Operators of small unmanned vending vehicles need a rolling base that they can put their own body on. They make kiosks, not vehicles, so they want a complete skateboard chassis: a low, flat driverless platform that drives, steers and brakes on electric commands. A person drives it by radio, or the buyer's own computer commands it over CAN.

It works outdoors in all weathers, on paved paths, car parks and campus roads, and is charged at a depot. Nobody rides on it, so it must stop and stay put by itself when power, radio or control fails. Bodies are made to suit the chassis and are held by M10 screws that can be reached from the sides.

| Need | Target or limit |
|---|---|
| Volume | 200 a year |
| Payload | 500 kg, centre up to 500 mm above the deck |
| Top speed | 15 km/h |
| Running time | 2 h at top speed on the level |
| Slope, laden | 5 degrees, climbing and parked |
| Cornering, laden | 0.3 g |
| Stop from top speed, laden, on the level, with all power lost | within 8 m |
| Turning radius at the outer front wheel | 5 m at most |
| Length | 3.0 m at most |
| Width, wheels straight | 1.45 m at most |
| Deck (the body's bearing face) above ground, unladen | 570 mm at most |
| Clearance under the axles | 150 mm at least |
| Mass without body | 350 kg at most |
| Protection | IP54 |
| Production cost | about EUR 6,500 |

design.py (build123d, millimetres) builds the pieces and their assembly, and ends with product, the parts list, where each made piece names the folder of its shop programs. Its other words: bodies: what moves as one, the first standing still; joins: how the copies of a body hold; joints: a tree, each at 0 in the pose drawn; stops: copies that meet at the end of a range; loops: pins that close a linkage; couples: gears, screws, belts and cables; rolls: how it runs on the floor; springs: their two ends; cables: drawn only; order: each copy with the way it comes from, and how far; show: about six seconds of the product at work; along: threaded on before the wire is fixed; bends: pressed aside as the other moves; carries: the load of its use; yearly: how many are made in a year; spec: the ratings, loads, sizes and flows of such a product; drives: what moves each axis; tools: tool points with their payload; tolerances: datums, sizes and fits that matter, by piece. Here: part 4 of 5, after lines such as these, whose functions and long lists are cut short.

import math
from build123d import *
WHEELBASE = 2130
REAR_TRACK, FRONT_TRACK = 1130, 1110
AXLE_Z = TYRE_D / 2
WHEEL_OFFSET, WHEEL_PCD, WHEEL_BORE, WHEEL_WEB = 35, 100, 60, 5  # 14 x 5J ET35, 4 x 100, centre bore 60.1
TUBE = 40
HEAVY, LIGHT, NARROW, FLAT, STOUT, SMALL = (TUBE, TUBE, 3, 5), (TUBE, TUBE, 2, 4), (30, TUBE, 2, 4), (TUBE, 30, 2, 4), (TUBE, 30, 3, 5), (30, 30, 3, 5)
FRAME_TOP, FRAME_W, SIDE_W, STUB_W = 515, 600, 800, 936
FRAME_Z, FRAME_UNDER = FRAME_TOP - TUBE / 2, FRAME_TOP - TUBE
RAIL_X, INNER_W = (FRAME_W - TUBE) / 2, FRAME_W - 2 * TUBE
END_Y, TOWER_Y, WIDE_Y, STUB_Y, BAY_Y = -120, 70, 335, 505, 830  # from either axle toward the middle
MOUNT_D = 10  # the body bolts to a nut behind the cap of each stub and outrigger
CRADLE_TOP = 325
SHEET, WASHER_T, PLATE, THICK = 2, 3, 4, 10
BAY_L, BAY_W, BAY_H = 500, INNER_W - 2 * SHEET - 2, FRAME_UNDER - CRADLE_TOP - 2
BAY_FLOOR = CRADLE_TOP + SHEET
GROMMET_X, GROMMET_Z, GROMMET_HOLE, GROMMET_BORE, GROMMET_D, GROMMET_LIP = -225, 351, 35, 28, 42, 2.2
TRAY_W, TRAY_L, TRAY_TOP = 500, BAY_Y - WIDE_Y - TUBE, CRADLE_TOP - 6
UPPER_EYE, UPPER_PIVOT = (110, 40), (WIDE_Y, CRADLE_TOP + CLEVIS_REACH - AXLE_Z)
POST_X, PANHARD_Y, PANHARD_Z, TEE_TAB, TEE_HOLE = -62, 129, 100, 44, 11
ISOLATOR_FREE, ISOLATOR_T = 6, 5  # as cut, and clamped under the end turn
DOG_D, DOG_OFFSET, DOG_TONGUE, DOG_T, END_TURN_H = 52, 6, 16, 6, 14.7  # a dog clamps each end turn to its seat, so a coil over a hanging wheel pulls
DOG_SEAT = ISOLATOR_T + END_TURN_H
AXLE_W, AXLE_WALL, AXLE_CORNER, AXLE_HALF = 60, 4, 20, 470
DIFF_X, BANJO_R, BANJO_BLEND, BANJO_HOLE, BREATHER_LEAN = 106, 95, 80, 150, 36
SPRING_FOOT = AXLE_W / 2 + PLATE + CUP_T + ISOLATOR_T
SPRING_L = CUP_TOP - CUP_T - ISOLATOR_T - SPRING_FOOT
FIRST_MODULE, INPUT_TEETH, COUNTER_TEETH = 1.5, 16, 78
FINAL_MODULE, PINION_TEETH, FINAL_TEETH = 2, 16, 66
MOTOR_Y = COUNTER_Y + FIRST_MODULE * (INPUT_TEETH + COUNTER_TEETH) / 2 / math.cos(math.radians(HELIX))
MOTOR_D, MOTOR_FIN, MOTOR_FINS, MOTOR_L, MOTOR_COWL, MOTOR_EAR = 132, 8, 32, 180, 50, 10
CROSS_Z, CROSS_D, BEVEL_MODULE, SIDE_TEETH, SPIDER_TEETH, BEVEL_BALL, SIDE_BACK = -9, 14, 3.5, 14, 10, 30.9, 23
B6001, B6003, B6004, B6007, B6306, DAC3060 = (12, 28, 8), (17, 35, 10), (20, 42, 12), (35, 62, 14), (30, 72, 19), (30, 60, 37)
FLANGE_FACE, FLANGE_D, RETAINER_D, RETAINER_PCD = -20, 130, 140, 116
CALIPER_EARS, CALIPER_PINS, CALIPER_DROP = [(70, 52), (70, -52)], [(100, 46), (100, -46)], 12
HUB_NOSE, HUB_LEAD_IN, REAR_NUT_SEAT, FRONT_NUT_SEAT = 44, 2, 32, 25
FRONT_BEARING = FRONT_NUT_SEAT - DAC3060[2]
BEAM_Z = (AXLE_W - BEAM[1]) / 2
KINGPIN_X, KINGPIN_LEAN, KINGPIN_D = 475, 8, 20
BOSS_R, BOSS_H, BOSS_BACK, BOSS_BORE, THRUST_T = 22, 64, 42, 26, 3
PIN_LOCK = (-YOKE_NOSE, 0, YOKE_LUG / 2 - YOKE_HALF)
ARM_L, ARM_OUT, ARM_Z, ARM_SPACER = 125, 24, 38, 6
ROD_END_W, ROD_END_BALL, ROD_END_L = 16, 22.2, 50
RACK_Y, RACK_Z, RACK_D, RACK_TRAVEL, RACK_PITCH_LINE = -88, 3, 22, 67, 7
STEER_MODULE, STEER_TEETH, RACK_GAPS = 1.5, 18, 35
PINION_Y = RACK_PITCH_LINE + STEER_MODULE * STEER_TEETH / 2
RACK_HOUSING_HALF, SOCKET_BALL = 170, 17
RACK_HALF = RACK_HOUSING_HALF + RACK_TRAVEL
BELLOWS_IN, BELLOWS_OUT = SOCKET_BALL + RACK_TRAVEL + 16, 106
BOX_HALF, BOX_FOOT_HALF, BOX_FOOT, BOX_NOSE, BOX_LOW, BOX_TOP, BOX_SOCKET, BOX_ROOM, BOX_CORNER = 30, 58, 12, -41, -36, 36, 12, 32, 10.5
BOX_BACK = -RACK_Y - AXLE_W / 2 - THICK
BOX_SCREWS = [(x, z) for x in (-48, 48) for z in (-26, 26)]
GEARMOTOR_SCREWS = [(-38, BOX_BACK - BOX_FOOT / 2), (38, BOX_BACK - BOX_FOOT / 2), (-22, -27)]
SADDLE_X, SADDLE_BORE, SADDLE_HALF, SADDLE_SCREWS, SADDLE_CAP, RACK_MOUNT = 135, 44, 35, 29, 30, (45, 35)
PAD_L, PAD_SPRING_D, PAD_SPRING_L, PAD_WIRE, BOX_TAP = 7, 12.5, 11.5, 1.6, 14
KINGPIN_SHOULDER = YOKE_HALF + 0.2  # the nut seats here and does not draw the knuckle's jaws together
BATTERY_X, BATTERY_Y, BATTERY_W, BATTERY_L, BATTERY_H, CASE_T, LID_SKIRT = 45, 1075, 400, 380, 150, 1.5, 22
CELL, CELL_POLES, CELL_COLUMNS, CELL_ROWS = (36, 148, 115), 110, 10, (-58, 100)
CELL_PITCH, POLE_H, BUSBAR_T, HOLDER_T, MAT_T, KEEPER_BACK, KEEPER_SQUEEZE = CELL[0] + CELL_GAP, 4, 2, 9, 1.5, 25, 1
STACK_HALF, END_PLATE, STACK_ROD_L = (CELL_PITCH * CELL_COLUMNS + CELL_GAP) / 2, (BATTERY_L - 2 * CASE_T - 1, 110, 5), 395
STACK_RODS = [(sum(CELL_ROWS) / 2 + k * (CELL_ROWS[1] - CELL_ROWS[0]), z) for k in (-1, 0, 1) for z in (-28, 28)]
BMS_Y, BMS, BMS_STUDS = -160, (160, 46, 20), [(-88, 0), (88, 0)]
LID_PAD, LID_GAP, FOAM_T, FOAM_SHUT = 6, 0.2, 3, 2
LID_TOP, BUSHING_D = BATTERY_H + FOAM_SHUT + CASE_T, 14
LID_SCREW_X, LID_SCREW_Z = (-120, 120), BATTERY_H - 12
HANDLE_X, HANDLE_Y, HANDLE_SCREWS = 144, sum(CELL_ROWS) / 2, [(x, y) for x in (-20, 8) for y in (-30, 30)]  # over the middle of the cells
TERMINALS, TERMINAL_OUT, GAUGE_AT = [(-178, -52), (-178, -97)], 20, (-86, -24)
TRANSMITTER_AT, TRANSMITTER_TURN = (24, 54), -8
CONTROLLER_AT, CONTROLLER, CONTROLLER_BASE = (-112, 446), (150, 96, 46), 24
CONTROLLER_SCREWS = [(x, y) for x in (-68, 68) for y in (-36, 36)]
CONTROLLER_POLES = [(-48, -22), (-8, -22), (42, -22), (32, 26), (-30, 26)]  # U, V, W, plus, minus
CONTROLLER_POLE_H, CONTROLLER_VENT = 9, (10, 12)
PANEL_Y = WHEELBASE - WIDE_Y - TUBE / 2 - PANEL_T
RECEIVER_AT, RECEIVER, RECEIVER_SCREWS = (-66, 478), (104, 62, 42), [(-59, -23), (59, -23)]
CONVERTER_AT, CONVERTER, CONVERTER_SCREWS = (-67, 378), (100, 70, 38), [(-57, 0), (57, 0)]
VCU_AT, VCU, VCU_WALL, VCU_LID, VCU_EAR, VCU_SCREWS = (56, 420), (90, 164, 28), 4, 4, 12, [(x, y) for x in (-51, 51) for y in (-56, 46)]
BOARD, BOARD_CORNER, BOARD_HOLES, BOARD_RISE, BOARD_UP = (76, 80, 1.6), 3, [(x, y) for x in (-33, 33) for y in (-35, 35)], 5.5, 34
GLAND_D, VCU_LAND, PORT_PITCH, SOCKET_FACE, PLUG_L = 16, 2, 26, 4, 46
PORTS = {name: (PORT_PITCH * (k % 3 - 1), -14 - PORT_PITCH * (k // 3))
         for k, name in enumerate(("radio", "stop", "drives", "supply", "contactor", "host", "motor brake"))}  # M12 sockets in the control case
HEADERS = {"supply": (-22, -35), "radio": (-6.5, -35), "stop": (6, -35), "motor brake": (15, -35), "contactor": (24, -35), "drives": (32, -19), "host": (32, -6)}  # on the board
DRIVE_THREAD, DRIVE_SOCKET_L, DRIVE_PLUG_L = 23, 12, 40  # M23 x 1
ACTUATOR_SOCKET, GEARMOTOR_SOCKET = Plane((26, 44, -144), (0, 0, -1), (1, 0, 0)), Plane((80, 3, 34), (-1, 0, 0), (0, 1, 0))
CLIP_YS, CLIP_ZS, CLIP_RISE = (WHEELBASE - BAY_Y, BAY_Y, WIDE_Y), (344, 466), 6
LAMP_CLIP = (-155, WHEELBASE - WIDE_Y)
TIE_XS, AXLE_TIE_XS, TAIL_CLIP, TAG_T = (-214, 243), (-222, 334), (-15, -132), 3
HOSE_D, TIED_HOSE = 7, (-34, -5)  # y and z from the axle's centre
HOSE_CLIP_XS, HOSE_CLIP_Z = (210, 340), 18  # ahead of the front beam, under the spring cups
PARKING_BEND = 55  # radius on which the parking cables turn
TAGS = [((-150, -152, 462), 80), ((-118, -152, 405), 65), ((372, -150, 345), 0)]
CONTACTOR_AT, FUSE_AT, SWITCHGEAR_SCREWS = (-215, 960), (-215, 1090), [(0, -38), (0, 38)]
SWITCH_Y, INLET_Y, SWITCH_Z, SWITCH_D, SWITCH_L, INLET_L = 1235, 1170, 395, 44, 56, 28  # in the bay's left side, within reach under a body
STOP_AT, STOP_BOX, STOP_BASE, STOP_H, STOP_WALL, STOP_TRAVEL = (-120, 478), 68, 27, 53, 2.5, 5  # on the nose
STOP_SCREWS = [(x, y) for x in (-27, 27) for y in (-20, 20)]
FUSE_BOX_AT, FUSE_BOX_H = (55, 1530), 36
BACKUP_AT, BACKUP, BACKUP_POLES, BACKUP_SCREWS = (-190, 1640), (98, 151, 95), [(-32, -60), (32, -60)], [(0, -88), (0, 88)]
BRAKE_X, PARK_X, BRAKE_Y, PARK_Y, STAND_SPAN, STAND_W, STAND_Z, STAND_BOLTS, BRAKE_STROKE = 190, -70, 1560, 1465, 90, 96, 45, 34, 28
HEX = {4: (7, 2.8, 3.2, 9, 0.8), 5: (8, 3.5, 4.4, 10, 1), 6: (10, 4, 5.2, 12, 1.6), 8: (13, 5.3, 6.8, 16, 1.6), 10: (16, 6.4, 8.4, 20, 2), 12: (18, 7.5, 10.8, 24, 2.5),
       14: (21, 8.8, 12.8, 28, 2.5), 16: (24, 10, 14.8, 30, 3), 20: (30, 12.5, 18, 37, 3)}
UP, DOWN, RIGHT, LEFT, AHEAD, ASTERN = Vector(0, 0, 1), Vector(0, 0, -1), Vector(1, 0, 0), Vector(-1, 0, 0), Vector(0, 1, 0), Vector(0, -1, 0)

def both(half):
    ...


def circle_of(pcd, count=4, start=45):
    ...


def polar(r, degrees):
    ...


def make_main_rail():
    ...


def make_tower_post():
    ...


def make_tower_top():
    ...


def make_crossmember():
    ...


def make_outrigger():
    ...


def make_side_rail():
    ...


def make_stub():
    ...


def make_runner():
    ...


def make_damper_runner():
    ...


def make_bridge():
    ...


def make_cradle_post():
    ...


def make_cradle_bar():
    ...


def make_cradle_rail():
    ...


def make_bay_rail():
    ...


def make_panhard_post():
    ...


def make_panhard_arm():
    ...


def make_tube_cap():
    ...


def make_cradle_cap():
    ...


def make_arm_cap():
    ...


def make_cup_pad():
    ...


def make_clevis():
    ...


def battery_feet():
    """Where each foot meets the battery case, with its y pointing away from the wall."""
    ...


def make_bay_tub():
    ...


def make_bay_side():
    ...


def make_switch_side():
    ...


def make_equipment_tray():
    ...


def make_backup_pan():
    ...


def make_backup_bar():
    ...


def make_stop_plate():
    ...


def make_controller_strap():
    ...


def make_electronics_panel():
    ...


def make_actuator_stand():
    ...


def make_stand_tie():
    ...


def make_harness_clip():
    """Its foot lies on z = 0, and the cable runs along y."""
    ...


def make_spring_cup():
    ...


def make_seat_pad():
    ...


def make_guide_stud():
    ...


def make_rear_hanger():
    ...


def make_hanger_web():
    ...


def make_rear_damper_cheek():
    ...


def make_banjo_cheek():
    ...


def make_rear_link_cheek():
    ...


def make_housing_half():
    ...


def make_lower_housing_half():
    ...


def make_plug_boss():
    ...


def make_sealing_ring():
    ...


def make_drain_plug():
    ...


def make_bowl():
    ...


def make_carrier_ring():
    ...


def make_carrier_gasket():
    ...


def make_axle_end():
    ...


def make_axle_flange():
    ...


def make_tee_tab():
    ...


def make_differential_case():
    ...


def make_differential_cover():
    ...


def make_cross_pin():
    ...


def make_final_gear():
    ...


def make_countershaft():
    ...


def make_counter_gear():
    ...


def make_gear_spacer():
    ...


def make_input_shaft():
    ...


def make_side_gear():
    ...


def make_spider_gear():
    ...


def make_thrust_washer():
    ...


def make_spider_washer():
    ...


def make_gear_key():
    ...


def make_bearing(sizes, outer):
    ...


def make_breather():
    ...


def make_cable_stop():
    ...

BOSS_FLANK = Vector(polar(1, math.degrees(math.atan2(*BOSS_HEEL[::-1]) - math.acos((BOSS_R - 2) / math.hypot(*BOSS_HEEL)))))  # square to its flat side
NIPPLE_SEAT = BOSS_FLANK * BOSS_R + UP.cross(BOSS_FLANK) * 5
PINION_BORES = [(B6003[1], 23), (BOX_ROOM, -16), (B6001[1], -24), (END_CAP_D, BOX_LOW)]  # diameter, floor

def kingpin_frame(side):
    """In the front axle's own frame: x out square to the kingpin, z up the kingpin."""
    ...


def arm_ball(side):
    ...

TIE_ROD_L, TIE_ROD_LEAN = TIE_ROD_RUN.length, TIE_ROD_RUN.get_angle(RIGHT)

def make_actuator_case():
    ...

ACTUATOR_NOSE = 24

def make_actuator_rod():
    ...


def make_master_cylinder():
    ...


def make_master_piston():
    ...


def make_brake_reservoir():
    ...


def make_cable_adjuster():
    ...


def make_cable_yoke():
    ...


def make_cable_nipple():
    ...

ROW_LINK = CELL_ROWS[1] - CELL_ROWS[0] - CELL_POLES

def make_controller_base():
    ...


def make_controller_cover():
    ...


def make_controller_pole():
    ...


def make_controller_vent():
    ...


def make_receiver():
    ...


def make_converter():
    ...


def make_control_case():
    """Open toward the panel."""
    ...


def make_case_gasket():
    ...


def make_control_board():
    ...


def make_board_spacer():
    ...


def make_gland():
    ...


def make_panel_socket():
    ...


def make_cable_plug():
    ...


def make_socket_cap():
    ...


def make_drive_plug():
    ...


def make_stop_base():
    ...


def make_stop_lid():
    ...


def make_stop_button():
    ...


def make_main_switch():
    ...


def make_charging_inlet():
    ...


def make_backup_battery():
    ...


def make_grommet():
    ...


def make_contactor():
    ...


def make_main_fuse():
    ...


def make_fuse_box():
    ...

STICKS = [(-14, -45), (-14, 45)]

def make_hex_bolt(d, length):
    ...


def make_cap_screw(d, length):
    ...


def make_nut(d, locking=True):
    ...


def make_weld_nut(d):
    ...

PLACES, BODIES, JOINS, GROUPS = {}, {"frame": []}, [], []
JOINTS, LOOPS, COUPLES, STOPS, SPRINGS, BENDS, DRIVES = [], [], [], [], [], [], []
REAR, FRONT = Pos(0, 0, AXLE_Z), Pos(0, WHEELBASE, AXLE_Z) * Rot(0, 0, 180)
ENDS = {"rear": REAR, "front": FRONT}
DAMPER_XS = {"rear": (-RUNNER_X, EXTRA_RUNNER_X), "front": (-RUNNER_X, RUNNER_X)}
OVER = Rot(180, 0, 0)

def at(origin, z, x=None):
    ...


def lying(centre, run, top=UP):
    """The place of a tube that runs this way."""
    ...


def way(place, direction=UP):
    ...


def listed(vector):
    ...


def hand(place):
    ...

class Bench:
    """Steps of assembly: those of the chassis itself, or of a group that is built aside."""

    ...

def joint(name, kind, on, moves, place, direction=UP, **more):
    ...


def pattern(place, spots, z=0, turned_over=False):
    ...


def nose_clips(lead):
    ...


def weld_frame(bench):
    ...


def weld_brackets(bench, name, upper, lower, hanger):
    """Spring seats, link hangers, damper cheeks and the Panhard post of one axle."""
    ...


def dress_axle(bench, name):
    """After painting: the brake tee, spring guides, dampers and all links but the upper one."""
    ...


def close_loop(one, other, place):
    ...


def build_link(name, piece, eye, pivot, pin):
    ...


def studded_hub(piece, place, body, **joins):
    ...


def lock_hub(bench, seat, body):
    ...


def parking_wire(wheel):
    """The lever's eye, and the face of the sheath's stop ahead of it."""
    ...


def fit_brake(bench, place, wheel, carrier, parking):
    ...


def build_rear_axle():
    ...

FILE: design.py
def build_steering_gear():
    gear = Bench("steering gear", "front axle")
    housing = gear.fit("Pinion housing", RACK)
    upright = RACK * Pos(0, PINION_Y, 0)
    shaft = upright * Rot(0, 0, -90)
    ends = [RACK * at((0, 0, 0), RIGHT * s, AHEAD) for s in (-1, 1)]
    for end in ends:
        tube = gear.fit("Rack tube", end, press=housing)
        gear.fit("Rack bush", at(end.position, way(end), UP), press=tube)  # its air groove on top, out of the load and the grease
        gear.fit("Rack mount", end * Pos(0, 0, SADDLE_X - THICK / 2), press=tube)
    foot, _ = gear.bearing(6001, upright * Pos(0, 0, PINION_BORES[2][1]), "steering pinion", "front axle")
    rack = gear.fit("Rack", RACK, RIGHT, 2 * RACK_HALF, body="rack")
    drive = Bench("steering pinion", "steering pinion")
    pinion = drive.fit("Steering pinion", shaft, press=foot)
    drive.bearing(6003, upright * Pos(0, 0, PINION_BORES[0][1]), drive.body, "front axle", shaft=pinion)
    gear.take(drive, UP)  # an anvil backs the lower bearing's inner ring through the housing's floor
    gear.fit("Sealing cap", upright * Pos(0, 0, BOX_LOW) * OVER, travel=20, press=housing)
    yoke = RACK * at((0, -RACK_D / 2, 0), ASTERN)
    gear.fit("Rack pad", yoke)
    gear.fit("Pad spring", yoke * Pos(0, 0, PAD_L))
    gear.fit("Set screw M16x12", yoke * Pos(0, 0, PAD_L + PAD_SPRING_L + 12))
    motor = gear.put([gear.copy("Steering gearmotor", upright * Pos(0, 0, BOX_TOP)), gear.copy("Steering worm wheel", shaft * Pos(0, 0, BOX_TOP), "steering pinion")], UP)
    gear.fit_all("Cap screw M6x20", pattern(RACK, GEARMOTOR_SCREWS, BOX_TOP + 8))
    joint("steering", "slide", "front axle", "rack", RACK, RIGHT, range=list(both(RACK_TRAVEL)), holds_by=motor)
    joint("steering pinion", "hinge", "front axle", "steering pinion", upright)
    COUPLES.append({"follows": "steering pinion", "drive": "steering", "ratio": math.degrees(2 / STEER_MODULE / STEER_TEETH), "between": [pinion, rack]})
    DRIVES.append({"joint": "steering", "by": motor, "rated": 2000, "peak": 3000, "speed": 55})
    for k, (s, end) in enumerate(zip((-1, 1), ends), 1):
        inner, outer = (end * Pos(0, 0, RACK_HALF + SOCKET_BALL)).position, FRONT * arm_ball(s)
        run = (outer.position - inner).normalized()
        tie, body = at(inner, way(outer) - run * run.dot(way(outer)), run), f"{hand(outer)} tie rod"
        socket, _ = gear.put([gear.copy("Tie rod socket", end * Pos(0, 0, RACK_HALF), "rack"), gear.copy("Tie rod", tie, body)], way(end))
        bellows = gear.fit("Rack bellows", at(inner, run, way(end) - run * run.dot(way(end))), run, 320, press=f"Rack tube-{k}")
        gear.fit("Jam nut M12", tie * at((TIE_ROD_L - ROD_END_L - 6, 0, 0), RIGHT), body=body)
        gear.put([gear.copy("Rod end", tie * Pos(TIE_ROD_L, 0, 0), body), gear.copy("Rod end ball", outer, f"{hand(outer)} knuckle")], run)
        joint(body, "ball", "rack", body, tie, RIGHT)
        close_loop(body, f"{hand(outer)} knuckle", outer)
        STOPS.append({"joint": "steering", "at": -s * RACK_TRAVEL, "between": [socket, f"Rack tube-{k}"]})
        SPRINGS.append({"copy": bellows, "from": [gear.body, listed(inner - way(end) * BELLOWS_IN)], "to": [body, listed(inner + run * BELLOWS_OUT)]})
    return gear


def hose_clips(s):
    return [FRONT * at((s * x, -AXLE_W / 2, HOSE_CLIP_Z), ASTERN, UP) for x in HOSE_CLIP_XS]


def build_front_axle():
    axle = Bench("front axle", "front axle")
    beam = axle.fit("Front beam", FRONT * lying((0, 0, BEAM_Z), RIGHT))
    bosses = {s: axle.fit("Kingpin boss", FRONT * kingpin_frame(s), weld=beam) for s in (-1, 1)}
    axle.fit("Rack plate", FRONT * at((0, -AXLE_W / 2, RACK_Z), ASTERN, RIGHT), weld=beam)
    saddles = [RACK * at((x - THICK / 2, 0, 0), RIGHT, AHEAD) for x in both(SADDLE_X)]
    axle.fit_all("Rack saddle", saddles, AHEAD, weld=beam)
    axle.fit_all("Hose clip", hose_clips(-1) + hose_clips(1), travel=30, weld=beam)
    weld_brackets(axle, "front", beam, beam, "Front hanger")
    dress_axle(axle, "front")
    for s, boss in bosses.items():
        pin = FRONT * kingpin_frame(s)
        body, wheel, centre = f"{hand(pin)} knuckle", f"{hand(pin)} front wheel", FRONT_ENDS[s > 0]
        for flip in (Location(), OVER):
            axle.fit("Kingpin bush", pin * flip * Pos(0, 0, BOSS_H / 2), press=boss)
        knuckle = Bench(body, body)
        yoke = knuckle.fit("Knuckle", pin * Rot(0, KINGPIN_LEAN, 0))
        knuckle.fit("Steering arm", pin * (Pos(0, 0, ARM_Z) if s < 0 else Pos(0, 0, ARM_Z + THICK) * OVER), AHEAD, weld=yoke)
        knuckle.fit("Knuckle plate", centre * Pos(0, 0, FLANGE_FACE - THICK), weld=yoke)
        knuckle.fit("Spindle", centre, way(centre, DOWN), 170, press=yoke)
        axle.take(knuckle, way(pin, RIGHT))
        axle.fit("Kingpin", pin, travel=140, body=body)
        axle.fit("Washer M16", pin * OVER * Pos(0, 0, KINGPIN_SHOULDER), body=body)
        axle.fit("Lock nut M16x1.5", pin * OVER * Pos(0, 0, KINGPIN_SHOULDER + HEX[16][4]), body=body)
        axle.fit("Set screw M8x10", pin * at(PIN_LOCK, LEFT), travel=20, body=body)
        axle.fit("Grease nipple", pin * at(NIPPLE_SEAT, BOSS_FLANK), travel=20)
        hub, name = studded_hub("Front hub", centre, wheel)
        hub.bearing("DAC3060", centre * Pos(0, 0, FRONT_NUT_SEAT) * OVER, body, wheel, seat=name)
        hub.fit("Circlip", centre * Pos(0, 0, FRONT_BEARING) * OVER, snap=name)
        axle.fit("Hub spacer", centre, body=body)
        axle.take(hub, way(centre), 100)
        lock_hub(axle, centre * Pos(0, 0, FRONT_NUT_SEAT), body)
        fit_brake(axle, centre, wheel, body, parking=False)
        joint(f"{hand(pin)} kingpin", "hinge", "front axle", body, pin)
        joint(wheel, "hinge", body, wheel, Pos(centre.position), RIGHT)
    axle.take(build_steering_gear(), AHEAD, 150)
    axle.fit_all("Cap screw M8x20", [RACK * at((x, BOX_BACK - BOX_FOOT, z), ASTERN) for x, z in BOX_SCREWS], travel=21)
    axle.fit_all("Saddle cap", saddles, AHEAD)
    axle.fit_all("Cap screw M5x40", [RACK * at((x, -SADDLE_CAP, z), ASTERN) for x in both(SADDLE_X) for z in both(SADDLE_SCREWS)])
    for s in bosses:
        ball = FRONT * arm_ball(s)
        body = f"{hand(ball)} knuckle"
        axle.fit("Ball spacer", ball * Pos(0, 0, ROD_END_W / 2), AHEAD, body=body)
        axle.fit("Bolt M12x55", ball * Pos(0, 0, ROD_END_W / 2 + ARM_SPACER + THICK), body=body)
        axle.fit("Ball spacer", ball * OVER * Pos(0, 0, ROD_END_W / 2), body=body)
        axle.fit("Lock nut M12", ball * OVER * Pos(0, 0, ROD_END_W / 2 + ARM_SPACER), body=body)  # tightened to 60 N m
    return axle


def fit_coil(axle, seat):
    foot = seat * Pos(0, 0, SPRING_FOOT)
    floor, roof = foot * Pos(0, 0, -ISOLATOR_T), foot * Pos(0, 0, SPRING_L + ISOLATOR_T) * Rot(0, 180, 0)
    unhook = way(seat, AHEAD) * 2 * DOG_OFFSET
    coil = Bench(f"{axle.body} {hand(seat)} coil", axle.body)
    SPRINGS.append({"copy": coil.fit("Coil spring", foot), "from": [axle.body, listed(foot.position)], "to": ["frame", listed(foot.position + UP * SPRING_L)]})
    dog = coil.fit("Spring dog", floor * Pos(0, 0, DOG_SEAT), [unhook, DOWN * 40])
    axle.take(coil, UP)
    axle.fit("Lock nut M10", floor * Pos(0, 0, DOG_SEAT + DOG_T), travel=SPRING_L)
    BENDS.append([axle.fit("Bump buffer", roof * Pos(0, 0, DOG_SEAT + DOG_T), UP, SPRING_L, body="frame"), dog])  # it is screwed onto the tower's stud once the axle is up
    axle.fit("Spring dog", roof * Pos(0, 0, DOG_SEAT), [unhook, UP * 40], body="frame")
    for piece in ("Spring guide", "Spring isolator"):
        axle.fit(piece, roof, UP, body="frame")


def hang_axle(bench, name, axle):
    end, x = ENDS[name], DAMPER_XS[name][1]
    for side in both(RAIL_X):
        fit_coil(axle, end * Pos(side, 0, 0))
    bench.take(axle, DOWN, 350)
    link, low = build_link(name, "Upper link", (x, *UPPER_EYE), (x, *UPPER_PIVOT), RIGHT)
    bench.take(link, way(low, RIGHT), 310)
    bench.bolt_eye(low, way(end, AHEAD), axle.body)
    for eye, aside in FRAME_EYES[name]:
        bench.bolt_eye(eye, aside, "frame")


def stack_cells(floor, xs):
    """Both rows, with a pad on each side of each cell, clamped between two end plates."""
    stack = Bench("cell stack", "frame")
    across = lambda x, y, height: floor * at((x, y, height / 2), RIGHT, AHEAD)
    outer = STACK_HALF + END_PLATE[2]
    plates = [stack.fit("End plate", across(-outer, 0, END_PLATE[1]))]
    stack.fit_all("Cell pad", [across(-STACK_HALF, y, CELL[2]) for y in CELL_ROWS], glue=plates[0])
    for x in xs:
        cells = stack.fit_all("Cell", pattern(floor, [(x, y) for y in CELL_ROWS]), RIGHT)
        stack.put([stack.copy("Cell pad", across(x + CELL[0] / 2, y, CELL[2]), glue=cell) for y, cell in zip(CELL_ROWS, cells)], RIGHT)
    middle = across(0, 0, END_PLATE[1])
    stack.fit_all("Stack rod", pattern(middle, STACK_RODS), travel=STACK_ROD_L)
    plates.append(stack.fit("End plate", across(STACK_HALF, 0, END_PLATE[1])))
    for s, plate in zip((-1, 1), plates):
        stack.fit_all("Lock nut M5", pattern(middle, STACK_RODS, s * outer, s < 0))
        stack.fit_all("Cell holder", pattern(middle, [(y, 0) for y in CELL_ROWS], s * outer, s < 0), glue=plate)
    return stack


def build_battery():
    pack = Bench("battery", "frame")
    case = pack.fit("Battery case", BATTERY)
    ends = [pack.fit("Battery end", BATTERY * at((s * (BATTERY_W / 2 - CASE_T), 0, 0), RIGHT * s, AHEAD * s), weld=case) for s in (-1, 1)]
    for foot, wall in zip(battery_feet(), (case, case, ends[0])):
        pack.fit("Battery foot", BATTERY * foot, way(foot, AHEAD), weld=wall)
    pads = [[BATTERY * at((x, s * BATTERY_L / 2, LID_SCREW_Z), AHEAD * s, RIGHT) for x in LID_SCREW_X] for s in (1, -1)]
    for pair in pads:
        pack.fit_all("Lid pad", pair, weld=case)
    floor, top, middle = BATTERY * Pos(0, 0, CASE_T), MAT_T + CELL[2] + POLE_H, sum(CELL_ROWS) / 2
    xs, manager = [CELL_PITCH * (k - (CELL_COLUMNS - 1) / 2) for k in range(CELL_COLUMNS)], floor * Pos(0, BMS_Y)
    pack.fit_all("Weld stud", pattern(manager, BMS_STUDS), travel=170, weld=case)
    pack.fit("Cell mat", floor * Pos(0, middle), travel=170, glue=case)
    pack.fit("Battery manager", manager, travel=170)
    pack.fit_all("Lock nut M4", pattern(manager, BMS_STUDS, 2), travel=170)
    pack.take(stack_cells(floor * Pos(0, 0, MAT_T), xs), UP, 170)
    links = [((xs[k] + xs[k + 1]) / 2, y + s * (-1) ** k * CELL_POLES / 2) for y, s in zip(CELL_ROWS, (-1, 1)) for k in range(CELL_COLUMNS - 1)]
    pack.fit_all("Busbar", pattern(floor, links, top))
    pack.fit("Row busbar", floor * Pos(xs[-1], middle, top))
    pack.fit_all("Cable lug", [floor * Pos(xs[0], middle + y, top) * Rot(0, 0, lean) for y, lean in zip(both(ROW_LINK / 2), (90, 35))])
    pack.fit_all("Bolt M6x10", pattern(floor, [(x, y + v) for y in CELL_ROWS for x in xs for v in both(CELL_POLES / 2)], top + BUSBAR_T))
    lid, ceiling = Bench("battery lid", "frame"), LID * Pos(0, 0, -CASE_T)
    sheet = lid.fit("Battery lid", LID * OVER)
    for s in (1, -1):
        handle = LID * Pos(s * HANDLE_X, HANDLE_Y) * Rot(0, 0, 90 - 90 * s)
        lid.fit_all("Weld stud", pattern(handle, HANDLE_SCREWS), weld=sheet)
        lid.fit("Battery handle", handle)
        lid.fit_all("Lock nut M4", pattern(handle, HANDLE_SCREWS, 2))
    lid.fit_all("Battery terminal", pattern(LID, TERMINALS))
    lid.fit("Battery gauge", LID * Pos(GAUGE_AT))
    lid.fit_all("Jam nut M14x1.5", pattern(ceiling, [*TERMINALS, GAUGE_AT], 0, True))
    lid.fit("Lid gasket", ceiling * OVER, glue=sheet)
    lid.fit_all("Cell keeper", pattern(ceiling, [(0, y - KEEPER_BACK) for y in CELL_ROWS], 0, True), glue=sheet)
    pack.take(lid, UP)
    for pair in pads:
        pack.fit_all("Cap screw M4x6", [pad * Pos(0, 0, LID_PAD + LID_GAP + CASE_T) for pad in pair])
    return pack


def bolt_to_floor(bench, places, grip):
    bench.fit_all("Cap screw M6x16", [p * Pos(0, 0, grip) for p in places], travel=30)
    bench.fit_all("Lock nut M6", [p * Pos(0, 0, -SHEET) * OVER for p in places])


def fit_actuators(bench):
    for title, x, y, run in (("service brake", BRAKE_X, BRAKE_Y, AHEAD), ("parking brake", PARK_X, PARK_Y, ASTERN)):
        near = at((x, y, TRAY_TOP + STAND_Z), run, UP.cross(run)) * Pos(0, 0, -STAND_SPAN / 2)
        far, bolts = near * Pos(0, 0, STAND_SPAN), [(u, 0) for u in both(STAND_BOLTS)]
        out = 0 if title == "service brake" else BRAKE_STROKE
        unit = bench.put([bench.copy("Actuator case", near), bench.copy("Actuator rod", near * Pos(0, 0, out), title)], [run * -(ACTUATOR_NOSE + out + 2), UP * 260])
        bench.fit_all("Cap screw M8x25", pattern(near, bolts, -12, True), travel=26)
        if out:
            yoke = near * Pos(0, 0, ACTUATOR_NOSE + out)
            bench.fit("Cable yoke", yoke, UP, body=title)
            bench.fit("Bolt M8x25", yoke * Pos(0, 0, THICK), travel=60, body=title)
            bench.fit_all("Jam nut M8", pattern(far, bolts), UP)
            bench.fit_all("Cable adjuster", pattern(far, bolts), travel=30)
            bench.fit_all("Cable nipple", pattern(yoke, bolts, 0, True), travel=10, body=title)
        else:
            bench.put([bench.copy("Master cylinder", far), bench.copy("Brake reservoir", far), bench.copy("Master piston", far, title)], [run * 300, DOWN * 200])
            bench.fit_all("Cap screw M8x25", pattern(far, bolts, 12), travel=26)
        joint(title, "slide", "frame", title, near, DOWN if out else UP, range=[0, BRAKE_STROKE])
        STOPS.extend({"joint": title, "at": limit, "between": unit} for limit in (0, BRAKE_STROKE))
        DRIVES.append({"joint": title, "by": unit, "rated": 1500, "peak": 2000, "speed": 90, "brake": True})


def fit_electrics(bench):
    for s in (-1, 1):
        bench.fit("Grommet", at((GROMMET_X, (WHEELBASE + s * BAY_L) / 2, GROMMET_Z), AHEAD * s), travel=30, snap="Bay tub-1")
    side = lambda y: at((-INNER_W / 2, y, SWITCH_Z), LEFT, AHEAD)
    for piece, place in (("Main switch", side(SWITCH_Y)), ("Charging inlet", side(INLET_Y)),
                         ("Contactor", Pos(*CONTACTOR_AT, BAY_FLOOR)), ("Main fuse", Pos(*FUSE_AT, BAY_FLOOR)), ("Fuse box", FUSES)):
        bench.fit(piece, place, travel=260)
        bolt_to_floor(bench, pattern(place, SWITCHGEAR_SCREWS), 6)
    poles = [bench.copy("Controller pole", p) for p in pattern(INVERTER, CONTROLLER_POLES, CONTROLLER[2])]
    vent = bench.copy("Controller vent", INVERTER * Pos(*CONTROLLER_VENT, CONTROLLER[2]))
    bench.put([bench.copy("Controller base", INVERTER), bench.copy("Controller cover", INVERTER), vent, *poles], UP, 260)
    bench.fit_all("Cap screw M5x16", pattern(INVERTER, CONTROLLER_SCREWS, 6))
    lugs = [INVERTER * Location((x, y, CONTROLLER[2] + CONTROLLER_POLE_H), -math.copysign(90, y)) for x, y in CONTROLLER_POLES]
    bench.fit_all("Cable lug", lugs)
    bench.fit_all("Bolt M6x10", [lug * Pos(0, 0, BUSBAR_T) for lug in lugs], travel=30)
    board = PANEL * Pos(VCU_AT) * Pos(0, BOARD_UP)
    bench.fit_all("Board spacer", pattern(board, BOARD_HOLES))
    bench.fit("Control board", board * Pos(0, 0, BOARD_RISE))
    bench.fit_all("Cap screw M3x10", pattern(board, BOARD_HOLES, BOARD_RISE + BOARD[2]))
    bench.fit("Case gasket", PANEL * Pos(VCU_AT), glue="Electronics panel-1")
    for piece, spot, screws in (("Control case", VCU_AT, VCU_SCREWS), ("Converter", CONVERTER_AT, CONVERTER_SCREWS), ("Receiver", RECEIVER_AT, RECEIVER_SCREWS)):
        bench.fit(piece, PANEL * Pos(spot))
        bench.fit_all("Cap screw M4x8", pattern(PANEL * Pos(spot), screws, 4), travel=12)
    bench.fit_all("Panel socket", list(SOCKETS.values()), travel=20)
    bench.fit("Stop base", STOP)
    bench.fit_all("Cap screw M4x8", pattern(STOP, STOP_SCREWS, STOP_WALL))
    bench.fit("Gland", STOP * at((STOP_BOX / 2, 0, STOP_BASE / 2), RIGHT), travel=12)
    unit = bench.put([bench.copy("Stop lid", STOP), bench.copy("Stop button", STOP * Pos(0, 0, STOP_H), "stop button")], AHEAD)
    joint("stop button", "slide", "frame", "stop button", STOP * Pos(0, 0, STOP_H), DOWN, range=[0, STOP_TRAVEL])
    STOPS.extend({"joint": "stop button", "at": limit, "between": unit} for limit in (0, STOP_TRAVEL))


def fit_battery(bench):
    bench.take(build_battery(), UP, 260)
    bolt_to_floor(bench, [BATTERY * foot * Pos(0, 18) for foot in battery_feet()], SHEET)
    bench.fit("Backup battery", BACKUP_SEAT, travel=260)
    bench.fit("Backup bar", BACKUP_SEAT * Pos(0, 0, BACKUP[2]), travel=150)
    bench.fit_all("Cap screw M6x120", pattern(BACKUP_SEAT, BACKUP_SCREWS, BACKUP[2] + PLATE), travel=150)
    bench.fit_all("Lock nut M6", pattern(BACKUP_SEAT, BACKUP_SCREWS, -2 * SHEET, True))


def plug_in(bench):
    for name, socket in SOCKETS.items():
        bench.fit("Socket cap" if name == "host" else "Cable plug", socket * Pos(0, 0, SOCKET_FACE), [ASTERN * 60, UP * 260])
    for piece, seat, body in (("Steering gearmotor", GEARMOTOR_SOCKET, "front axle"), ("Actuator case", ACTUATOR_SOCKET, "frame")):
        for unit in PLACES[piece]:
            bench.fit("Drive plug", unit * seat.offset(DRIVE_SOCKET_L).location, travel=12, body=body)


def rear_hose(s):
    """From the tee along the back of the housing to a caliper."""
    tied, wheel = (AXLE_TIE_XS[s > 0], TIED_HOSE[0], AXLE_Z + TIED_HOSE[1]), REAR_ENDS[s > 0]
    run = {-1: [(-55, -30, 320), (-105, -48, 250), (-145, -52, 246), (-172, -48, 256), tied, (-330, -38, 270), (-420, -90, 250)],
           1: [(30, -48, 325), (80, -88, 285), (150, -78, 262), (195, -60, 266), (222, -50, 270), tied, (420, -90, 256)]}[s]
    tee = [(REAR * TEE * Pos(s * x, y, z)).position for x, y, z in ((20, 13, 6), (26, 10, 10))]
    return [*tee, *map(Vector, run), (wheel * Pos(146, 0, -75)).position, (wheel * Pos(134, 0, -42)).position]


def finish(bench):
    for hose, sleeve in ((rear_hose(-1), 4), (rear_hose(1), 5)):
        for piece, k in (("Hose ferrule", 1), ("Hose sleeve", sleeve), ("Hose ferrule", -2)):
            bench.fit(piece, at(hose[k], hose[k + 1] - hose[k]), ASTERN, 120, body="rear axle")
    for body, place in HUBS.items():
        TYRES[body] = bench.put([bench.copy("Tyre", place, body), bench.copy("Rim", place, body)], way(place), 200)[0]
        bench.fit_all("Wheel nut", pattern(place, circle_of(WHEEL_PCD), WHEEL_OFFSET + WHEEL_WEB), body=body)
    ties = [bench.copy("Cable tie", end * at((x, END_Y, FRAME_Z - AXLE_Z), RIGHT, AHEAD), tie=bar) for end, bar in ((REAR, "Crossmember-5"), (FRONT, "Crossmember-6")) for x in TIE_XS]
    ties += [bench.copy("Axle tie", REAR * at((x, 0, 0), RIGHT, AHEAD), "rear axle", tie="Housing half-1") for x in AXLE_TIE_XS]
    bench.steps.append({"put": ties, "in_place": "tied"})
    bench.steps.append({"put": [bench.copy("Cable tag", at(spot, (0, -0.9, 0.4), RIGHT) * Rot(0, 0, lean)) for spot, lean in TAGS], "in_place": "tied"})
    radio = LID * Pos(TRANSMITTER_AT) * Rot(0, 0, TRANSMITTER_TURN)
    parts = [bench.copy("Transmitter", radio, rests="Battery lid-1"), bench.copy("Transmitter screen", radio * Pos(37, 0, 44.5))]
    parts += [bench.copy("Transmitter stick", p) for p in pattern(radio, STICKS, 42)]
    parts += [bench.copy("Transmitter grip", radio * at((0, s * 86, 23), AHEAD * s, RIGHT)) for s in (1, -1)]
    bench.put(parts, UP, 120)


GEARBOX = REAR * at((DIFF_X, 0, 0), RIGHT, AHEAD)
CROSS = GEARBOX * Pos(0, 0, CROSS_Z)
INPUT = GEARBOX * Pos(MOTOR_Y, 0, 0) * Rot(0, 0, (180 - 180 / PINION_TEETH * COUNTER_TEETH) / INPUT_TEETH)
TERMINAL_BOX = REAR * Pos(-25, MOTOR_Y, 0) * Rot(-720 / MOTOR_FINS, 0, 0) * Pos(0, 0, MOTOR_D / 2 + MOTOR_FIN)
REAR_ENDS = [REAR * at((s * REAR_TRACK / 2, 0, 0), RIGHT * s, (0, *polar(-1, CALIPER_DROP))) for s in (-1, 1)]
FRONT_ENDS = [FRONT * at((s * FRONT_TRACK / 2, 0, 0), RIGHT * s, AHEAD) for s in (-1, 1)]
RACK = FRONT * Pos(0, RACK_Y, RACK_Z)
TEE = at((POST_X + SMALL[0] / 2 + TEE_TAB / 2 + TEE_HOLE, -8, 52), ASTERN, RIGHT)
PANEL = at((0, PANEL_Y, 0), ASTERN, RIGHT)
INVERTER = Pos(*CONTROLLER_AT, CRADLE_TOP + THICK)
FUSES = Pos(*FUSE_BOX_AT, TRAY_TOP)
SOCKETS = {name: PANEL * Pos(VCU_AT) * Pos(*spot, VCU[2]) for name, spot in PORTS.items()}
STOP = at((STOP_AT[0], WHEELBASE - END_Y + TUBE / 2 + THICK, STOP_AT[1]), AHEAD, RIGHT)
BACKUP_SEAT = Pos(*BACKUP_AT, TRAY_TOP + SHEET)
BATTERY = Pos(BATTERY_X, BATTERY_Y, BAY_FLOOR)
LID = BATTERY * Pos(0, 0, LID_TOP)
FRAME_EYES, HUBS, TYRES = {"rear": [], "front": []}, {}, {}

chassis = Bench("chassis", "frame")
weld_frame(chassis)
fit_electrics(chassis)
fit_actuators(chassis)
hang_axle(chassis, "rear", build_rear_axle())
hang_axle(chassis, "front", build_front_axle())
fit_battery(chassis)
plug_in(chassis)
finish(chassis)


# ======== Harness, brake lines and parking cables

CABLES = []
SHEATH, ORANGE, RED, YELLOW, GREEN = "black rubber", "#e8601c plastic", "#d02020 plastic", "#e6cf2a plastic", "#2fa860 plastic"


def cable(d, finish, *route):
    """route: points, each on the body that was last named; the frame at first."""
    body, stations = "frame", []
    for item in route:
        if isinstance(item, str):
            body = item
        else:
            stations.append((body, Vector(item)))
    legs = [(b - a).normalized() for (_, a), (_, b) in zip(stations, stations[1:])]
    CABLES.append({"d": d, "finish": finish, "through": [[on, listed(p), listed((before + after).normalized())]
                                                         for (on, p), before, after in zip(stations, legs[:1] + legs, legs + legs[-1:])]})


def on(place, x=0, y=0, z=0):
    return (place * Pos(x, y, z)).position


def hank(place, loops, layer=8):
    """Spare cable in long turns, each lying on the last: half length, half width and lean of each."""
    return [on(place * Rot(0, 0, lean), polar(a, turn)[0], polar(b, turn)[1], layer * (k + (turn - 90) / 360))
            for k, (a, b, lean) in enumerate(loops) for turn in range(90, 450, 45)]


def clipped(side, z):
    """A run aft through the clips on the cradle's posts."""
    return [(side * (FRAME_W / 2 + CLIP_RISE), y + v, z) for y in CLIP_YS for v in (10, -10)]


FUSE_WAYS = ["backup plus", "backup minus", "parking brake", "main relay", "service brake", "converter plus", "converter minus", "lamps", "board", "steering"]


def fused(name, rise=20):
    """Up out of one way of the 12 V fuse box."""
    row, column = divmod(FUSE_WAYS.index(name), 5)
    return [on(FUSES, 14 * (column - 2), 28 * row - 14, FUSE_BOX_H + z) for z in (0, rise)]


def through_bay(s, x, z):
    """Aft through the grommet in the bay's front (1) or rear (-1) wall."""
    return [(GROMMET_X + x, (WHEELBASE + s * BAY_L) / 2 + y, GROMMET_Z + z) for y in (18, 0, -18)]


def trunk(k):
    """One of the leads that run aft over the tray and into the bay, under the main switch."""
    x, z = polar(6, 60 * k)
    return [(-120 + x, 1650, 340 + z), (-124 + x, 1560, 336 + z), (-200 + x, 1410, 342 + z), *through_bay(1, x, z), (GROMMET_X + x, 1200, GROMMET_Z + z)]


def plugged(name):
    """Out of a plug on the control case."""
    return [on(SOCKETS[name], 0, 0, SOCKET_FACE + PLUG_L + z) for z in (0, 14)]


def nose(lead, aside=0):
    """Forward through two clips, over the front axle's Panhard rod and its post."""
    under, beside = (on(clip, aside, 0, CLIP_RISE) for clip in nose_clips(lead))
    return [under + (0, -55, -20), under + ASTERN * 20, under, under + AHEAD * 24, under + (-55, 60, 0), beside + (55, -65, 0), beside + ASTERN * 10, beside + AHEAD * 10]

def lay_battery():
    pack = lambda *points: [on(BATTERY, *point) for point in points]
    top, bottom = (on(p, -26, 0, 4.5) for p in PLACES["Cable lug"][-2:])
    manager = pack(*[(x, BMS_Y, CASE_T + BMS[2]) for x in (-60, 60, 0)])
    plus, minus, gauge = (on(LID, x, y, -12) for x, y in (*TERMINALS, GAUGE_AT))
    # Both leads to the lid lie in a loop, so that it can be raised 200 while they are bolted on
    cable(8, RED, top, *pack((-152, -54, 132), (-90, -60, 138), (-20, -52, 139), (5, -20, 139), (-20, 12, 139), (-110, 10, 140), (-160, -18, 141)), plus)
    cable(8, SHEATH, manager[1], *pack((75, -164, 60), (135, -170, 92), (105, -175, 134), (-40, -176, 118), (-140, -168, 139), (-174, -132, 140)), minus)
    cable(8, SHEATH, bottom, *pack((-193, 5, 121), (-193, -60, 120), (-192, -125, 120), (-165, -155, 112), (-85, -158, 70)), manager[0])
    cable(4, SHEATH, manager[2], *pack((0, -155, 110), (0, -136, 132), (0, -117, 124)))  # 21 sense leads, one to each busbar and end pole
    cable(3, RED, gauge, *pack((-130, -32, 146), (-160, -44, 142)), plus)
    cable(3, SHEATH, gauge, *pack((-130, -50, 146), (-163, -72, 143)), minus)


def lay_power():
    pole = [on(p, -26, 0, 4.5) for p in PLACES["Cable lug"]]
    plus, minus = (on(LID, x - TERMINAL_OUT, y, 8) for x, y in TERMINALS)  # three leads lie side by side in the outlet of minus
    fuse_in, fuse_out, auxiliary = (Vector(*FUSE_AT, BAY_FLOOR + 54) + stud for stud in ((0, 16), (0, -16), (-12, 0)))
    relay_in, relay_out = (Vector(CONTACTOR_AT[0], CONTACTOR_AT[1] + y, BAY_FLOOR + 74) for y in (13, -13))
    switch_in, switch_out, contact = (on(PLACES["Main switch"][0], x, y, -SWITCH_L) for x, y in ((0, -12), (0, 12), (15, 0)))
    inlet = [on(PLACES["Charging inlet"][0], 0, y, -INLET_L) for y in both(8)]
    cable(10, SHEATH, plus, (-178, 1025, 488), (-204, 1050, 484), (-206, 1100, 468), (-192, 1150, 440), (-186, 1205, 410), switch_in)
    cable(10, RED, switch_out, (-186, 1205, 385), (-194, 1160, 404), (-210, 1122, 406), fuse_in)
    cable(10, RED, fuse_out, (-215, 1060, 430), (-215, 1020, 452), (-215, 982, 435), relay_in)
    cable(10, RED, relay_out, (-215, 935, 432), (-216, 900, 420), (-218, 872, 368), *through_bay(-1, 6, 4), (-170, 690, 378), (-90, 570, 398), pole[3])
    cable(10, SHEATH, minus + (0, -6, 0), (-178, 970, 488), (-212, 952, 476), (-240, 925, 440), (-234, 872, 366), *through_bay(-1, -6, 4),
          (-200, 680, 370), (-146, 560, 394), pole[4])
    box = [on(TERMINAL_BOX, x, 0, 20) for x in (-24, 0, 24)]
    cable(13, ORANGE, pole[0], (-148, 368, 388), (-116, 326, 368), (-95, 270, 385), "rear axle", box[0] + (-8, 22, 24), box[0])
    cable(13, ORANGE, pole[1], (-116, 368, 388), (-98, 330, 372), (-62, 275, 394), "rear axle", box[1] + (-6, 24, 28), box[1])
    cable(13, ORANGE, pole[2], (-63, 368, 387), (-38, 322, 372), (4, 270, 378), "rear axle", box[2] + (8, 22, 24), box[2])
    # The sensor lead swings out to the left in a wide bow, which takes up the axle's bounce and roll
    cable(9, SHEATH, on(INVERTER, 20, -46, 14), (-95, 372, 349), (-116, 325, 346), (-140, 275, 348),
          "rear axle", *[on(TERMINAL_BOX, *spot) for spot in ((-114, 44, 24), (-92, 14, 15), (-60, 2, 10), (-36, 0, 10))])
    cable(4, RED, auxiliary, (-240, 1070, 400), (-250, 980, 380), (-236, 870, 346), *through_bay(-1, -6, -7), (-196, 660, 352), (-124, 550, 350), on(INVERTER, -10, 46, 16))  # key and precharge
    cable(5, RED, inlet[1], (-218, 1160, 388), (-228, 1130, 396), (-230, 1104, 398), auxiliary)
    cable(5, SHEATH, inlet[0], (-215, 1160, 420), (-194, 1090, 432), (-190, 1020, 458), (-186, 990, 482), (-170, 982, 489), minus + (0, 2.5, 0))
    converter = lambda x: [on(PANEL * Pos(CONVERTER_AT), x, CONVERTER[1] / 2 + y, z) for y, z in ((0, 16), (14, 26), (6, 54))]
    cable(5, RED, *converter(-46), *trunk(2), (-236, 1150, 360), (-244, 1112, 392), auxiliary)
    cable(5, SHEATH, *converter(-38), *trunk(1), (-190, 1140, 368), (-178, 1060, 425), (-178, 1015, 456), (-173, 994, 480), (-163, 987.5, 487.5), minus + (0, 8.5, 0))
    for k, (name, colour) in enumerate((("plus", RED), ("minus", SHEATH))):
        cable(7, colour, *converter(30 + 10 * k), (-10 + 12 * k, 1660, 376), (15 + 14 * k, 1585, 384), *fused("converter " + name)[::-1])
        post = on(BACKUP_SEAT, *BACKUP_POLES[1 - k], BACKUP[2] + 8)
        cable(7, colour, post, post + (14, -16 - 8 * k, 14), (-70, 1534 - 14 * k, 430), (0 + 14 * k, 1518, 406 + 10 * k), *fused("backup " + name)[::-1])
    cable(5, SHEATH, *fused("main relay"), (55, 1470, 385), (-10, 1385, 335), (-170, 1380, 334), *through_bay(1, 6, 0), (-192, 1272, 380), contact)


def lay_controls():
    for name, socket in SOCKETS.items():
        header = on(PANEL * Pos(VCU_AT) * Pos(0, BOARD_UP), *HEADERS[name], BOARD_RISE + BOARD[2] + 2)
        side = math.copysign(PORT_PITCH / 2, HEADERS[name][0] - PORTS[name][0] - 8 * (PORTS[name][0] > 0))
        start, end = on(socket, side, 4, -18), header + (0, -3, -5)
        cable(3, SHEATH, on(socket, 0, 0, -15), on(socket, side / 2, 0, -22), *[start + (end - start) * share for share in (0, 0.2, 0.85, 1)], header)
    cable(5, SHEATH, *plugged("supply"), (48, 1640, 380), (66, 1580, 392), *fused("board")[::-1])
    cable(5, SHEATH, *plugged("radio"), (8, 1674, 426), (-25, 1705, 430), (-54, 1740, 422), on(PANEL * Pos(RECEIVER_AT), 8, -RECEIVER[1] / 2 - 12, 20))
    cable(5, SHEATH, *plugged("contactor"), (48, 1655, 355), (10, 1660, 328), (-80, 1690, 326), *trunk(5), (-186, 1140, 342), (-178, 1020, 350), (CONTACTOR_AT[0] + 24, CONTACTOR_AT[1] + 10, 360))
    cable(5, SHEATH, *plugged("motor brake"), (8, 1668, 340), (-80, 1700, 333), *trunk(4), (-182, 1150, 334), (-172, 1020, 336), (-178, 905, 338), *through_bay(-1, 6, -7),
          (-170, 670, 345), (-30, 540, 350), (-22, 340, 345), (-10, 275, 348), "rear axle", on(TERMINAL_BOX, 12, 42, 14), on(TERMINAL_BOX, 12, 18, 8))
    gland = [on(PLACES["Gland"][0], 0, 0, z) for z in (34, 22, -7)]
    cable(5, SHEATH, *plugged("stop"), (76, 1660, 424), (112, 1685, 426), *nose("stop"), (-112, 2075, 468), (-92, 2140, 468), (-45, 2215, 468), (-32, 2268, 468), *gland, on(STOP, 14, 0, STOP_BASE / 2 + 2))
    # Each drive's plug takes its 12 V pair, and the bus with the stop line in and out
    steering, service, parking = ([[on(plug, x, y, DRIVE_PLUG_L + z) for z in (22, 0)] for x, y in ((0, 5), (-5, -5), (5, -5))] for plug in PLACES["Drive plug"])
    cable(10, SHEATH, *fused("steering"), (100, 1590, 400), *nose("steering"), (-105, 2045, 460), "front axle", *steering[0])
    cable(10, SHEATH, *fused("service brake"), (76, 1470, 410), (66, 1400, 413), *service[0])
    cable(10, SHEATH, *fused("parking brake", 35), (54, 1560, 420), (52, 1625, 418), *parking[0])
    cable(5, SHEATH, *plugged("drives"), (98, 1668, 392), (120, 1692, 402), *nose("bus", -2.4), (-92, 2040, 468), "front axle", *steering[1])
    cable(5, SHEATH, "front axle", *steering[2][::-1], "frame", (-98, 2044, 475), *nose("bus", 2.4)[::-1], (116, 1590, 380), (92, 1470, 394), (82, 1400, 402), *service[1])
    cable(5, SHEATH, *service[2][::-1], (55, 1395, 398), (4, 1480, 380), (4, 1570, 396), (36, 1630, 400), *parking[1])
    cable(5, SHEATH, *parking[2][::-1], (34, 1664, 392), (14, 1674, 366), (-30, 1690, 345), (-95, 1692, 342), *trunk(3), (-186, 1150, 352), (-168, 1020, 344), (-180, 910, 346),
          *through_bay(-1, 0, -9), (-185, 660, 348), (-112, 550, 350), on(INVERTER, 0, 46, 16))


def lay_lamp_leads():
    left, right = TIE_XS
    upright = lambda x, y, z: at((x, y, z), ASTERN, RIGHT)
    tag = lambda k, x=0, y=0: on(PLACES["Cable tag"][k], x, y, TAG_T / 2)
    source = [*fused("lamps"), (38, 1600, 372), (-5, 1684, 386), (-90, 1700, 400)]
    aft = [*source, (-140, 1698, 432), (-260, 1690, 450), (-306, 1500, 466), *clipped(-1, CLIP_ZS[1]), (-320, 120, 462), (-332, 0, 458), (-312, -110, 466)]
    cable(7, SHEATH, *aft, *hank(upright(left - 24, -145, 436), [(66, 26, 34), (60, 24, 14)])[::-1], (-205, -146, 466), tag(0))
    cable(7, SHEATH, (-312, -110, 466), (-270, -134, 470), (*TAIL_CLIP, FRAME_UNDER - CLIP_RISE), (110, -138, 470),
          *hank(upright(right - 4, -150, 494), [(98, 22, 2), (92, 24, 27), (88, 22, -14)])[3:], (318, -176, 492))
    for k, colour in enumerate((YELLOW, RED, GREEN)):
        cable(2.5, colour, tag(0), (-128 + 3 * k, -152, 454 + 2 * k), (-114 + 4 * k, -150, 434), tag(1, 12, 3 - 3 * k))
        cable(2.5, colour, (318, -176, 492), (352 + 2 * k, -170, 474 - 3 * k), (376 + 5 * k, -158, 425), tag(2, 6 + 3 * k))
    cable(7, SHEATH, *source, (-132, 1722, 415), (-152, 1748, 452), *[Vector(*LAMP_CLIP, FRAME_UNDER - CLIP_RISE) + AHEAD * y for y in (-20, 0, 20)],
          (-100, 1900, 450), (-20, 2040, 490), (-70, 2120, 524), (-150, 2240, 526), *hank(upright(-290, 2300, 505), [(68, 56, 60), (62, 48, 20)]))
    cable(7, SHEATH, (-150, 2240, 526), (-118, 2276, 526), *hank(upright(-20, 2296, 528), [(62, 22, 18), (48, 22, 35)])[3:], (130, 2282, 520), *hank(upright(245, 2300, 505), [(105, 38, 4), (98, 30, -8)])[3:])


def lay_brake_lines():
    outlet = {"rear": on(PLACES["Master cylinder"][0], 26, 0, 45), "front": on(PLACES["Master cylinder"][0], 26, 0, 100)}
    cable(5, SHEATH, outlet["rear"], (135, 1640, 368), (130, 1560, 440), (290, 1390, 462), *clipped(1, CLIP_ZS[1]), (290, 280, 466), (180, 200, 466),
          (90, 20, 440), "rear axle", (20, -14, 405), on(REAR * TEE, 2, 50, 6), on(REAR * TEE, 0, 30, 6))
    cable(5, SHEATH, outlet["front"], (138, 1715, 368), (135, 1800, 400), (110, 1930, 450), (40, 2070, 445), "front axle", on(FRONT * TEE, 0, 62, 4), on(FRONT * TEE, 0, 30, 6))
    for s, wheel in zip((-1, 1), REAR_ENDS):
        cable(HOSE_D, SHEATH, "rear axle", *rear_hose(s))
        eye, stop = parking_wire(wheel)
        x, z = PARK_X + s * STAND_BOLTS, TRAY_TOP + STAND_Z
        seat = Vector(x, PARK_Y - STAND_SPAN / 2 - 14, z)
        outward_turn = [seat + (s * (PARKING_BEND - u), -10 - v, 0) for u, v in (polar(PARKING_BEND, a) for a in (0, 20, 45, 70, 95))]
        clip = Vector(s * (FRAME_W / 2 + CLIP_RISE), CLIP_YS[0] + 5, CLIP_ZS[0])
        round_post = [clip + (s * (polar(PARKING_BEND, a)[0] - PARKING_BEND), polar(PARKING_BEND, a)[1], rise) for a, rise in ((120, 19), (95, 15), (70, 9), (45, 4), (22, 1))]
        sheath = ["frame", seat, *outward_turn, *round_post, *clipped(s, CLIP_ZS[0]), (s * 308, 295, 339),
                  "rear axle", (s * 335, 170, 255), (s * 440, 105, 224), on(stop, 0, 0, 45), on(stop, 0, 0, 14)]
        cable(6, SHEATH, *sheath)
        # One wire from nipple to nipple: it slides in the sheath and in both adjusters
        cable(2.5, "steel", "parking brake", on(PLACES["Cable yoke"][0], s * STAND_BOLTS, 0, -4), *sheath, f"{hand(wheel)} parking lever", on(eye, 0, 0, -6))
        wheel = FRONT_ENDS[s > 0]
        held = [on(clip, 0, 0, CLIP_RISE) + way(wheel) * out for clip in hose_clips(s) for out in both(10)]
        cable(HOSE_D, SHEATH, "front axle", on(FRONT * TEE, 20 * s, 13, 6), on(FRONT, s * 85, -28, 48), on(FRONT, s * SADDLE_X, -34, 36), *held,
              on(FRONT, s * 374, -35, 24), on(FRONT, s * 402, -16, 52), on(FRONT, s * 408, 38, 80),
              f"{hand(wheel)} knuckle", on(wheel, 105, 0, -135) + UP * 58, on(wheel, 134, 0, -85) + UP * 14, on(wheel, 134, 0, -42))


lay_battery()
lay_power()
lay_controls()
lay_lamp_leads()
lay_brake_lines()


def copies(name, piece):
    return [place * piece for place in PLACES[name]]


if __name__ == "__main__":
    assembly = Compound(children=[
        *copies("Main rail", make_main_rail()),  # Main rail
        *copies("Crossmember", make_crossmember()),  # Crossmember
        *copies("Tower post", make_tower_post()),  # Tower post
        *copies("Tower top", make_tower_top()),  # Tower top
        *copies("Cup pad", make_cup_pad()),  # Cup pad
        *copies("Guide stud", make_guide_stud()),  # Guide stud
        *copies("Spring cup", make_spring_cup()),  # Spring cup
        *copies("Outrigger", make_outrigger()),  # Outrigger
        *copies("Tube cap", make_tube_cap()),  # Tube cap
        *copies("Weld nut M10", make_weld_nut(MOUNT_D)),  # Weld nut M10
        *copies("Runner", make_runner()),  # Runner
        *copies("Damper runner", make_damper_runner()),  # Damper runner
        *copies("Clevis", make_clevis()),  # Clevis
        *copies("Cradle post", make_cradle_post()),  # Cradle post
        *copies("Cradle bar", make_cradle_bar()),  # Cradle bar
        *copies("Cradle cap", make_cradle_cap()),  # Cradle cap
        *copies("Cradle rail", make_cradle_rail()),  # Cradle rail
        *copies("Bridge", make_bridge()),  # Bridge
        *copies("Side rail", make_side_rail()),  # Side rail
        *copies("Stub", make_stub()),  # Stub
        *copies("Bay rail", make_bay_rail()),  # Bay rail
        *copies("Bay tub", make_bay_tub()),  # Bay tub
        *copies("Bay side", make_bay_side()),  # Bay side
        *copies("Switch side", make_switch_side()),  # Switch side
        *copies("Stop plate", make_stop_plate()),  # Stop plate
        *copies("Backup pan", make_backup_pan()),  # Backup pan
        *copies("Equipment tray", make_equipment_tray()),  # Equipment tray
        *copies("Actuator stand", make_actuator_stand()),  # Actuator stand
        *copies("Weld nut M8", make_weld_nut(8)),  # Weld nut M8
        *copies("Stand tie", make_stand_tie()),  # Stand tie
        *copies("Harness clip", make_harness_clip()),  # Harness clip
        *copies("Electronics panel", make_electronics_panel()),  # Electronics panel
        *copies("Controller strap", make_controller_strap()),  # Controller strap
        *copies("Grommet", make_grommet()),  # Grommet
        *copies("Contactor", make_contactor()),  # Contactor
        *copies("Cap screw M6x16", make_cap_screw(6, 16)),  # Cap screw M6x16
        *copies("Lock nut M6", make_nut(6)),  # Lock nut M6
        *copies("Main fuse", make_main_fuse()),  # Main fuse
        *copies("Fuse box", make_fuse_box()),  # Fuse box
        *copies("Controller pole", make_controller_pole()),  # Controller pole
        *copies("Controller vent", make_controller_vent()),  # Controller vent
        *copies("Controller base", make_controller_base()),  # Controller base
        *copies("Controller cover", make_controller_cover()),  # Controller cover
        *copies("Cap screw M5x16, thread lock", make_cap_screw(5, 16)),  # Cap screw M5x16, thread lock
        *copies("Board spacer", make_board_spacer()),  # Board spacer
        *copies("Control board", make_control_board()),  # Control board
        *copies("Cap screw M3x10, thread lock", make_cap_screw(3, 10)),  # Cap screw M3x10, thread lock
        *copies("Case gasket", make_case_gasket()),  # Case gasket
        *copies("Control case", make_control_case()),  # Control case
        *copies("Cap screw M4x8, nylon patch", make_cap_screw(4, 8)),  # Cap screw M4x8, nylon patch
        *copies("Converter", make_converter()),  # Converter
        *copies("Receiver", make_receiver()),  # Receiver
        *copies("Gland", make_gland()),  # Gland
        *copies("Panel socket", make_panel_socket()),  # Panel socket
        *copies("Cable plug", make_cable_plug()),  # Cable plug
        *copies("Socket cap", make_socket_cap()),  # Socket cap
        *copies("Drive plug", make_drive_plug()),  # Drive plug
        *copies("Stop base", make_stop_base()),  # Stop base
        *copies("Stop lid", make_stop_lid()),  # Stop lid
        *copies("Stop button", make_stop_button()),  # Stop button
        *copies("Main switch", make_main_switch()),  # Main switch
        *copies("Charging inlet", make_charging_inlet()),  # Charging inlet
        *copies("Backup battery", make_backup_battery()),  # Backup battery
        *copies("Backup bar", make_backup_bar()),  # Backup bar
        *copies("Cap screw M6x120", make_cap_screw(6, 120)),  # Cap screw M6x120
        *copies("Actuator case", make_actuator_case()),  # Actuator case
        *copies("Actuator rod", make_actuator_rod()),  # Actuator rod
        *copies("Cap screw M8x25, thread lock", make_cap_screw(8, 25)),  # Cap screw M8x25, thread lock
        *copies("Master cylinder", make_master_cylinder()),  # Master cylinder
        *copies("Brake reservoir", make_brake_reservoir()),  # Brake reservoir
        *copies("Master piston", make_master_piston()),  # Master piston
        *copies("Cable yoke", make_cable_yoke()),  # Cable yoke
        *copies("Bolt M8x25, thread lock", make_hex_bolt(8, 25)),  # Bolt M8x25, thread lock
        *copies("Jam nut M8", make_nut(8, locking=False)),  # Jam nut M8
        *copies("Cable adjuster", make_cable_adjuster()),  # Cable adjuster
        *copies("Cable nipple", make_cable_nipple()),  # Cable nipple
        *copies("Housing half", make_housing_half()),  # Housing half
        *copies("Lower housing half", make_lower_housing_half()),  # Lower housing half
        *copies("Carrier ring", make_carrier_ring()),  # Carrier ring
        *copies("Bowl", make_bowl()),  # Bowl
        *copies("Axle end", make_axle_end()),  # Axle end
        *copies("Axle flange", make_axle_flange()),  # Axle flange
        *copies("Cable stop", make_cable_stop()),  # Cable stop
        *copies("Seat pad", make_seat_pad()),  # Seat pad
        *copies("Axle cup", make_spring_cup()),  # Axle cup
        *copies("Rear hanger", make_rear_hanger()),  # Rear hanger
        *copies("Hanger web", make_hanger_web()),  # Hanger web
        *copies("Rear damper cheek", make_rear_damper_cheek()),  # Rear damper cheek
        *copies("Rear link cheek", make_rear_link_cheek()),  # Rear link cheek
        *copies("Banjo cheek", make_banjo_cheek()),  # Banjo cheek
        *copies("Panhard post", make_panhard_post()),  # Panhard post
        *copies("Panhard arm", make_panhard_arm()),  # Panhard arm
        *copies("Axle clevis", make_clevis()),  # Axle clevis
        *copies("Arm cap", make_arm_cap()),  # Arm cap
        *copies("Tee tab", make_tee_tab()),  # Tee tab
        *copies("Plug boss", make_plug_boss()),  # Plug boss
        *copies("Sealing ring", make_sealing_ring()),  # Sealing ring
        *copies("Breather", make_breather()),  # Breather
        *copies("Drain plug", make_drain_plug()),  # Drain plug
        *copies("Level plug", make_drain_plug()),  # Level plug
        *copies("Carrier gasket", make_carrier_gasket()),  # Carrier gasket
        *copies("Differential case", make_differential_case()),  # Differential case
        *copies("Thrust washer", make_thrust_washer()),  # Thrust washer
        *copies("Side gear", make_side_gear()),  # Side gear
        *copies("Spider gear", make_spider_gear()),  # Spider gear
        *copies("Spider washer", make_spider_washer()),  # Spider washer
        *copies("Cross pin", make_cross_pin()),  # Cross pin
        *copies("Differential cover", make_differential_cover()),  # Differential cover
        *copies("Final gear", make_final_gear()),  # Final gear
        *copies("Cap screw M8x40, thread lock", make_cap_screw(8, 40)),  # Cap screw M8x40, thread lock
        *copies("Countershaft", make_countershaft()),  # Countershaft
        *copies("Gear key", make_gear_key()),  # Gear key
        *copies("Counter gear", make_counter_gear()),  # Counter gear
        *copies("Gear spacer", make_gear_spacer()),  # Gear spacer
        *copies("Input shaft", make_input_shaft()),  # Input shaft
        *copies("Bearing 6007 inner ring", make_bearing(B6007, outer=False)),  # Bearing 6007 inner ring
        *copies("Bearing 6007 outer ring", make_bearing(B6007, outer=True)),  # Bearing 6007 outer ring
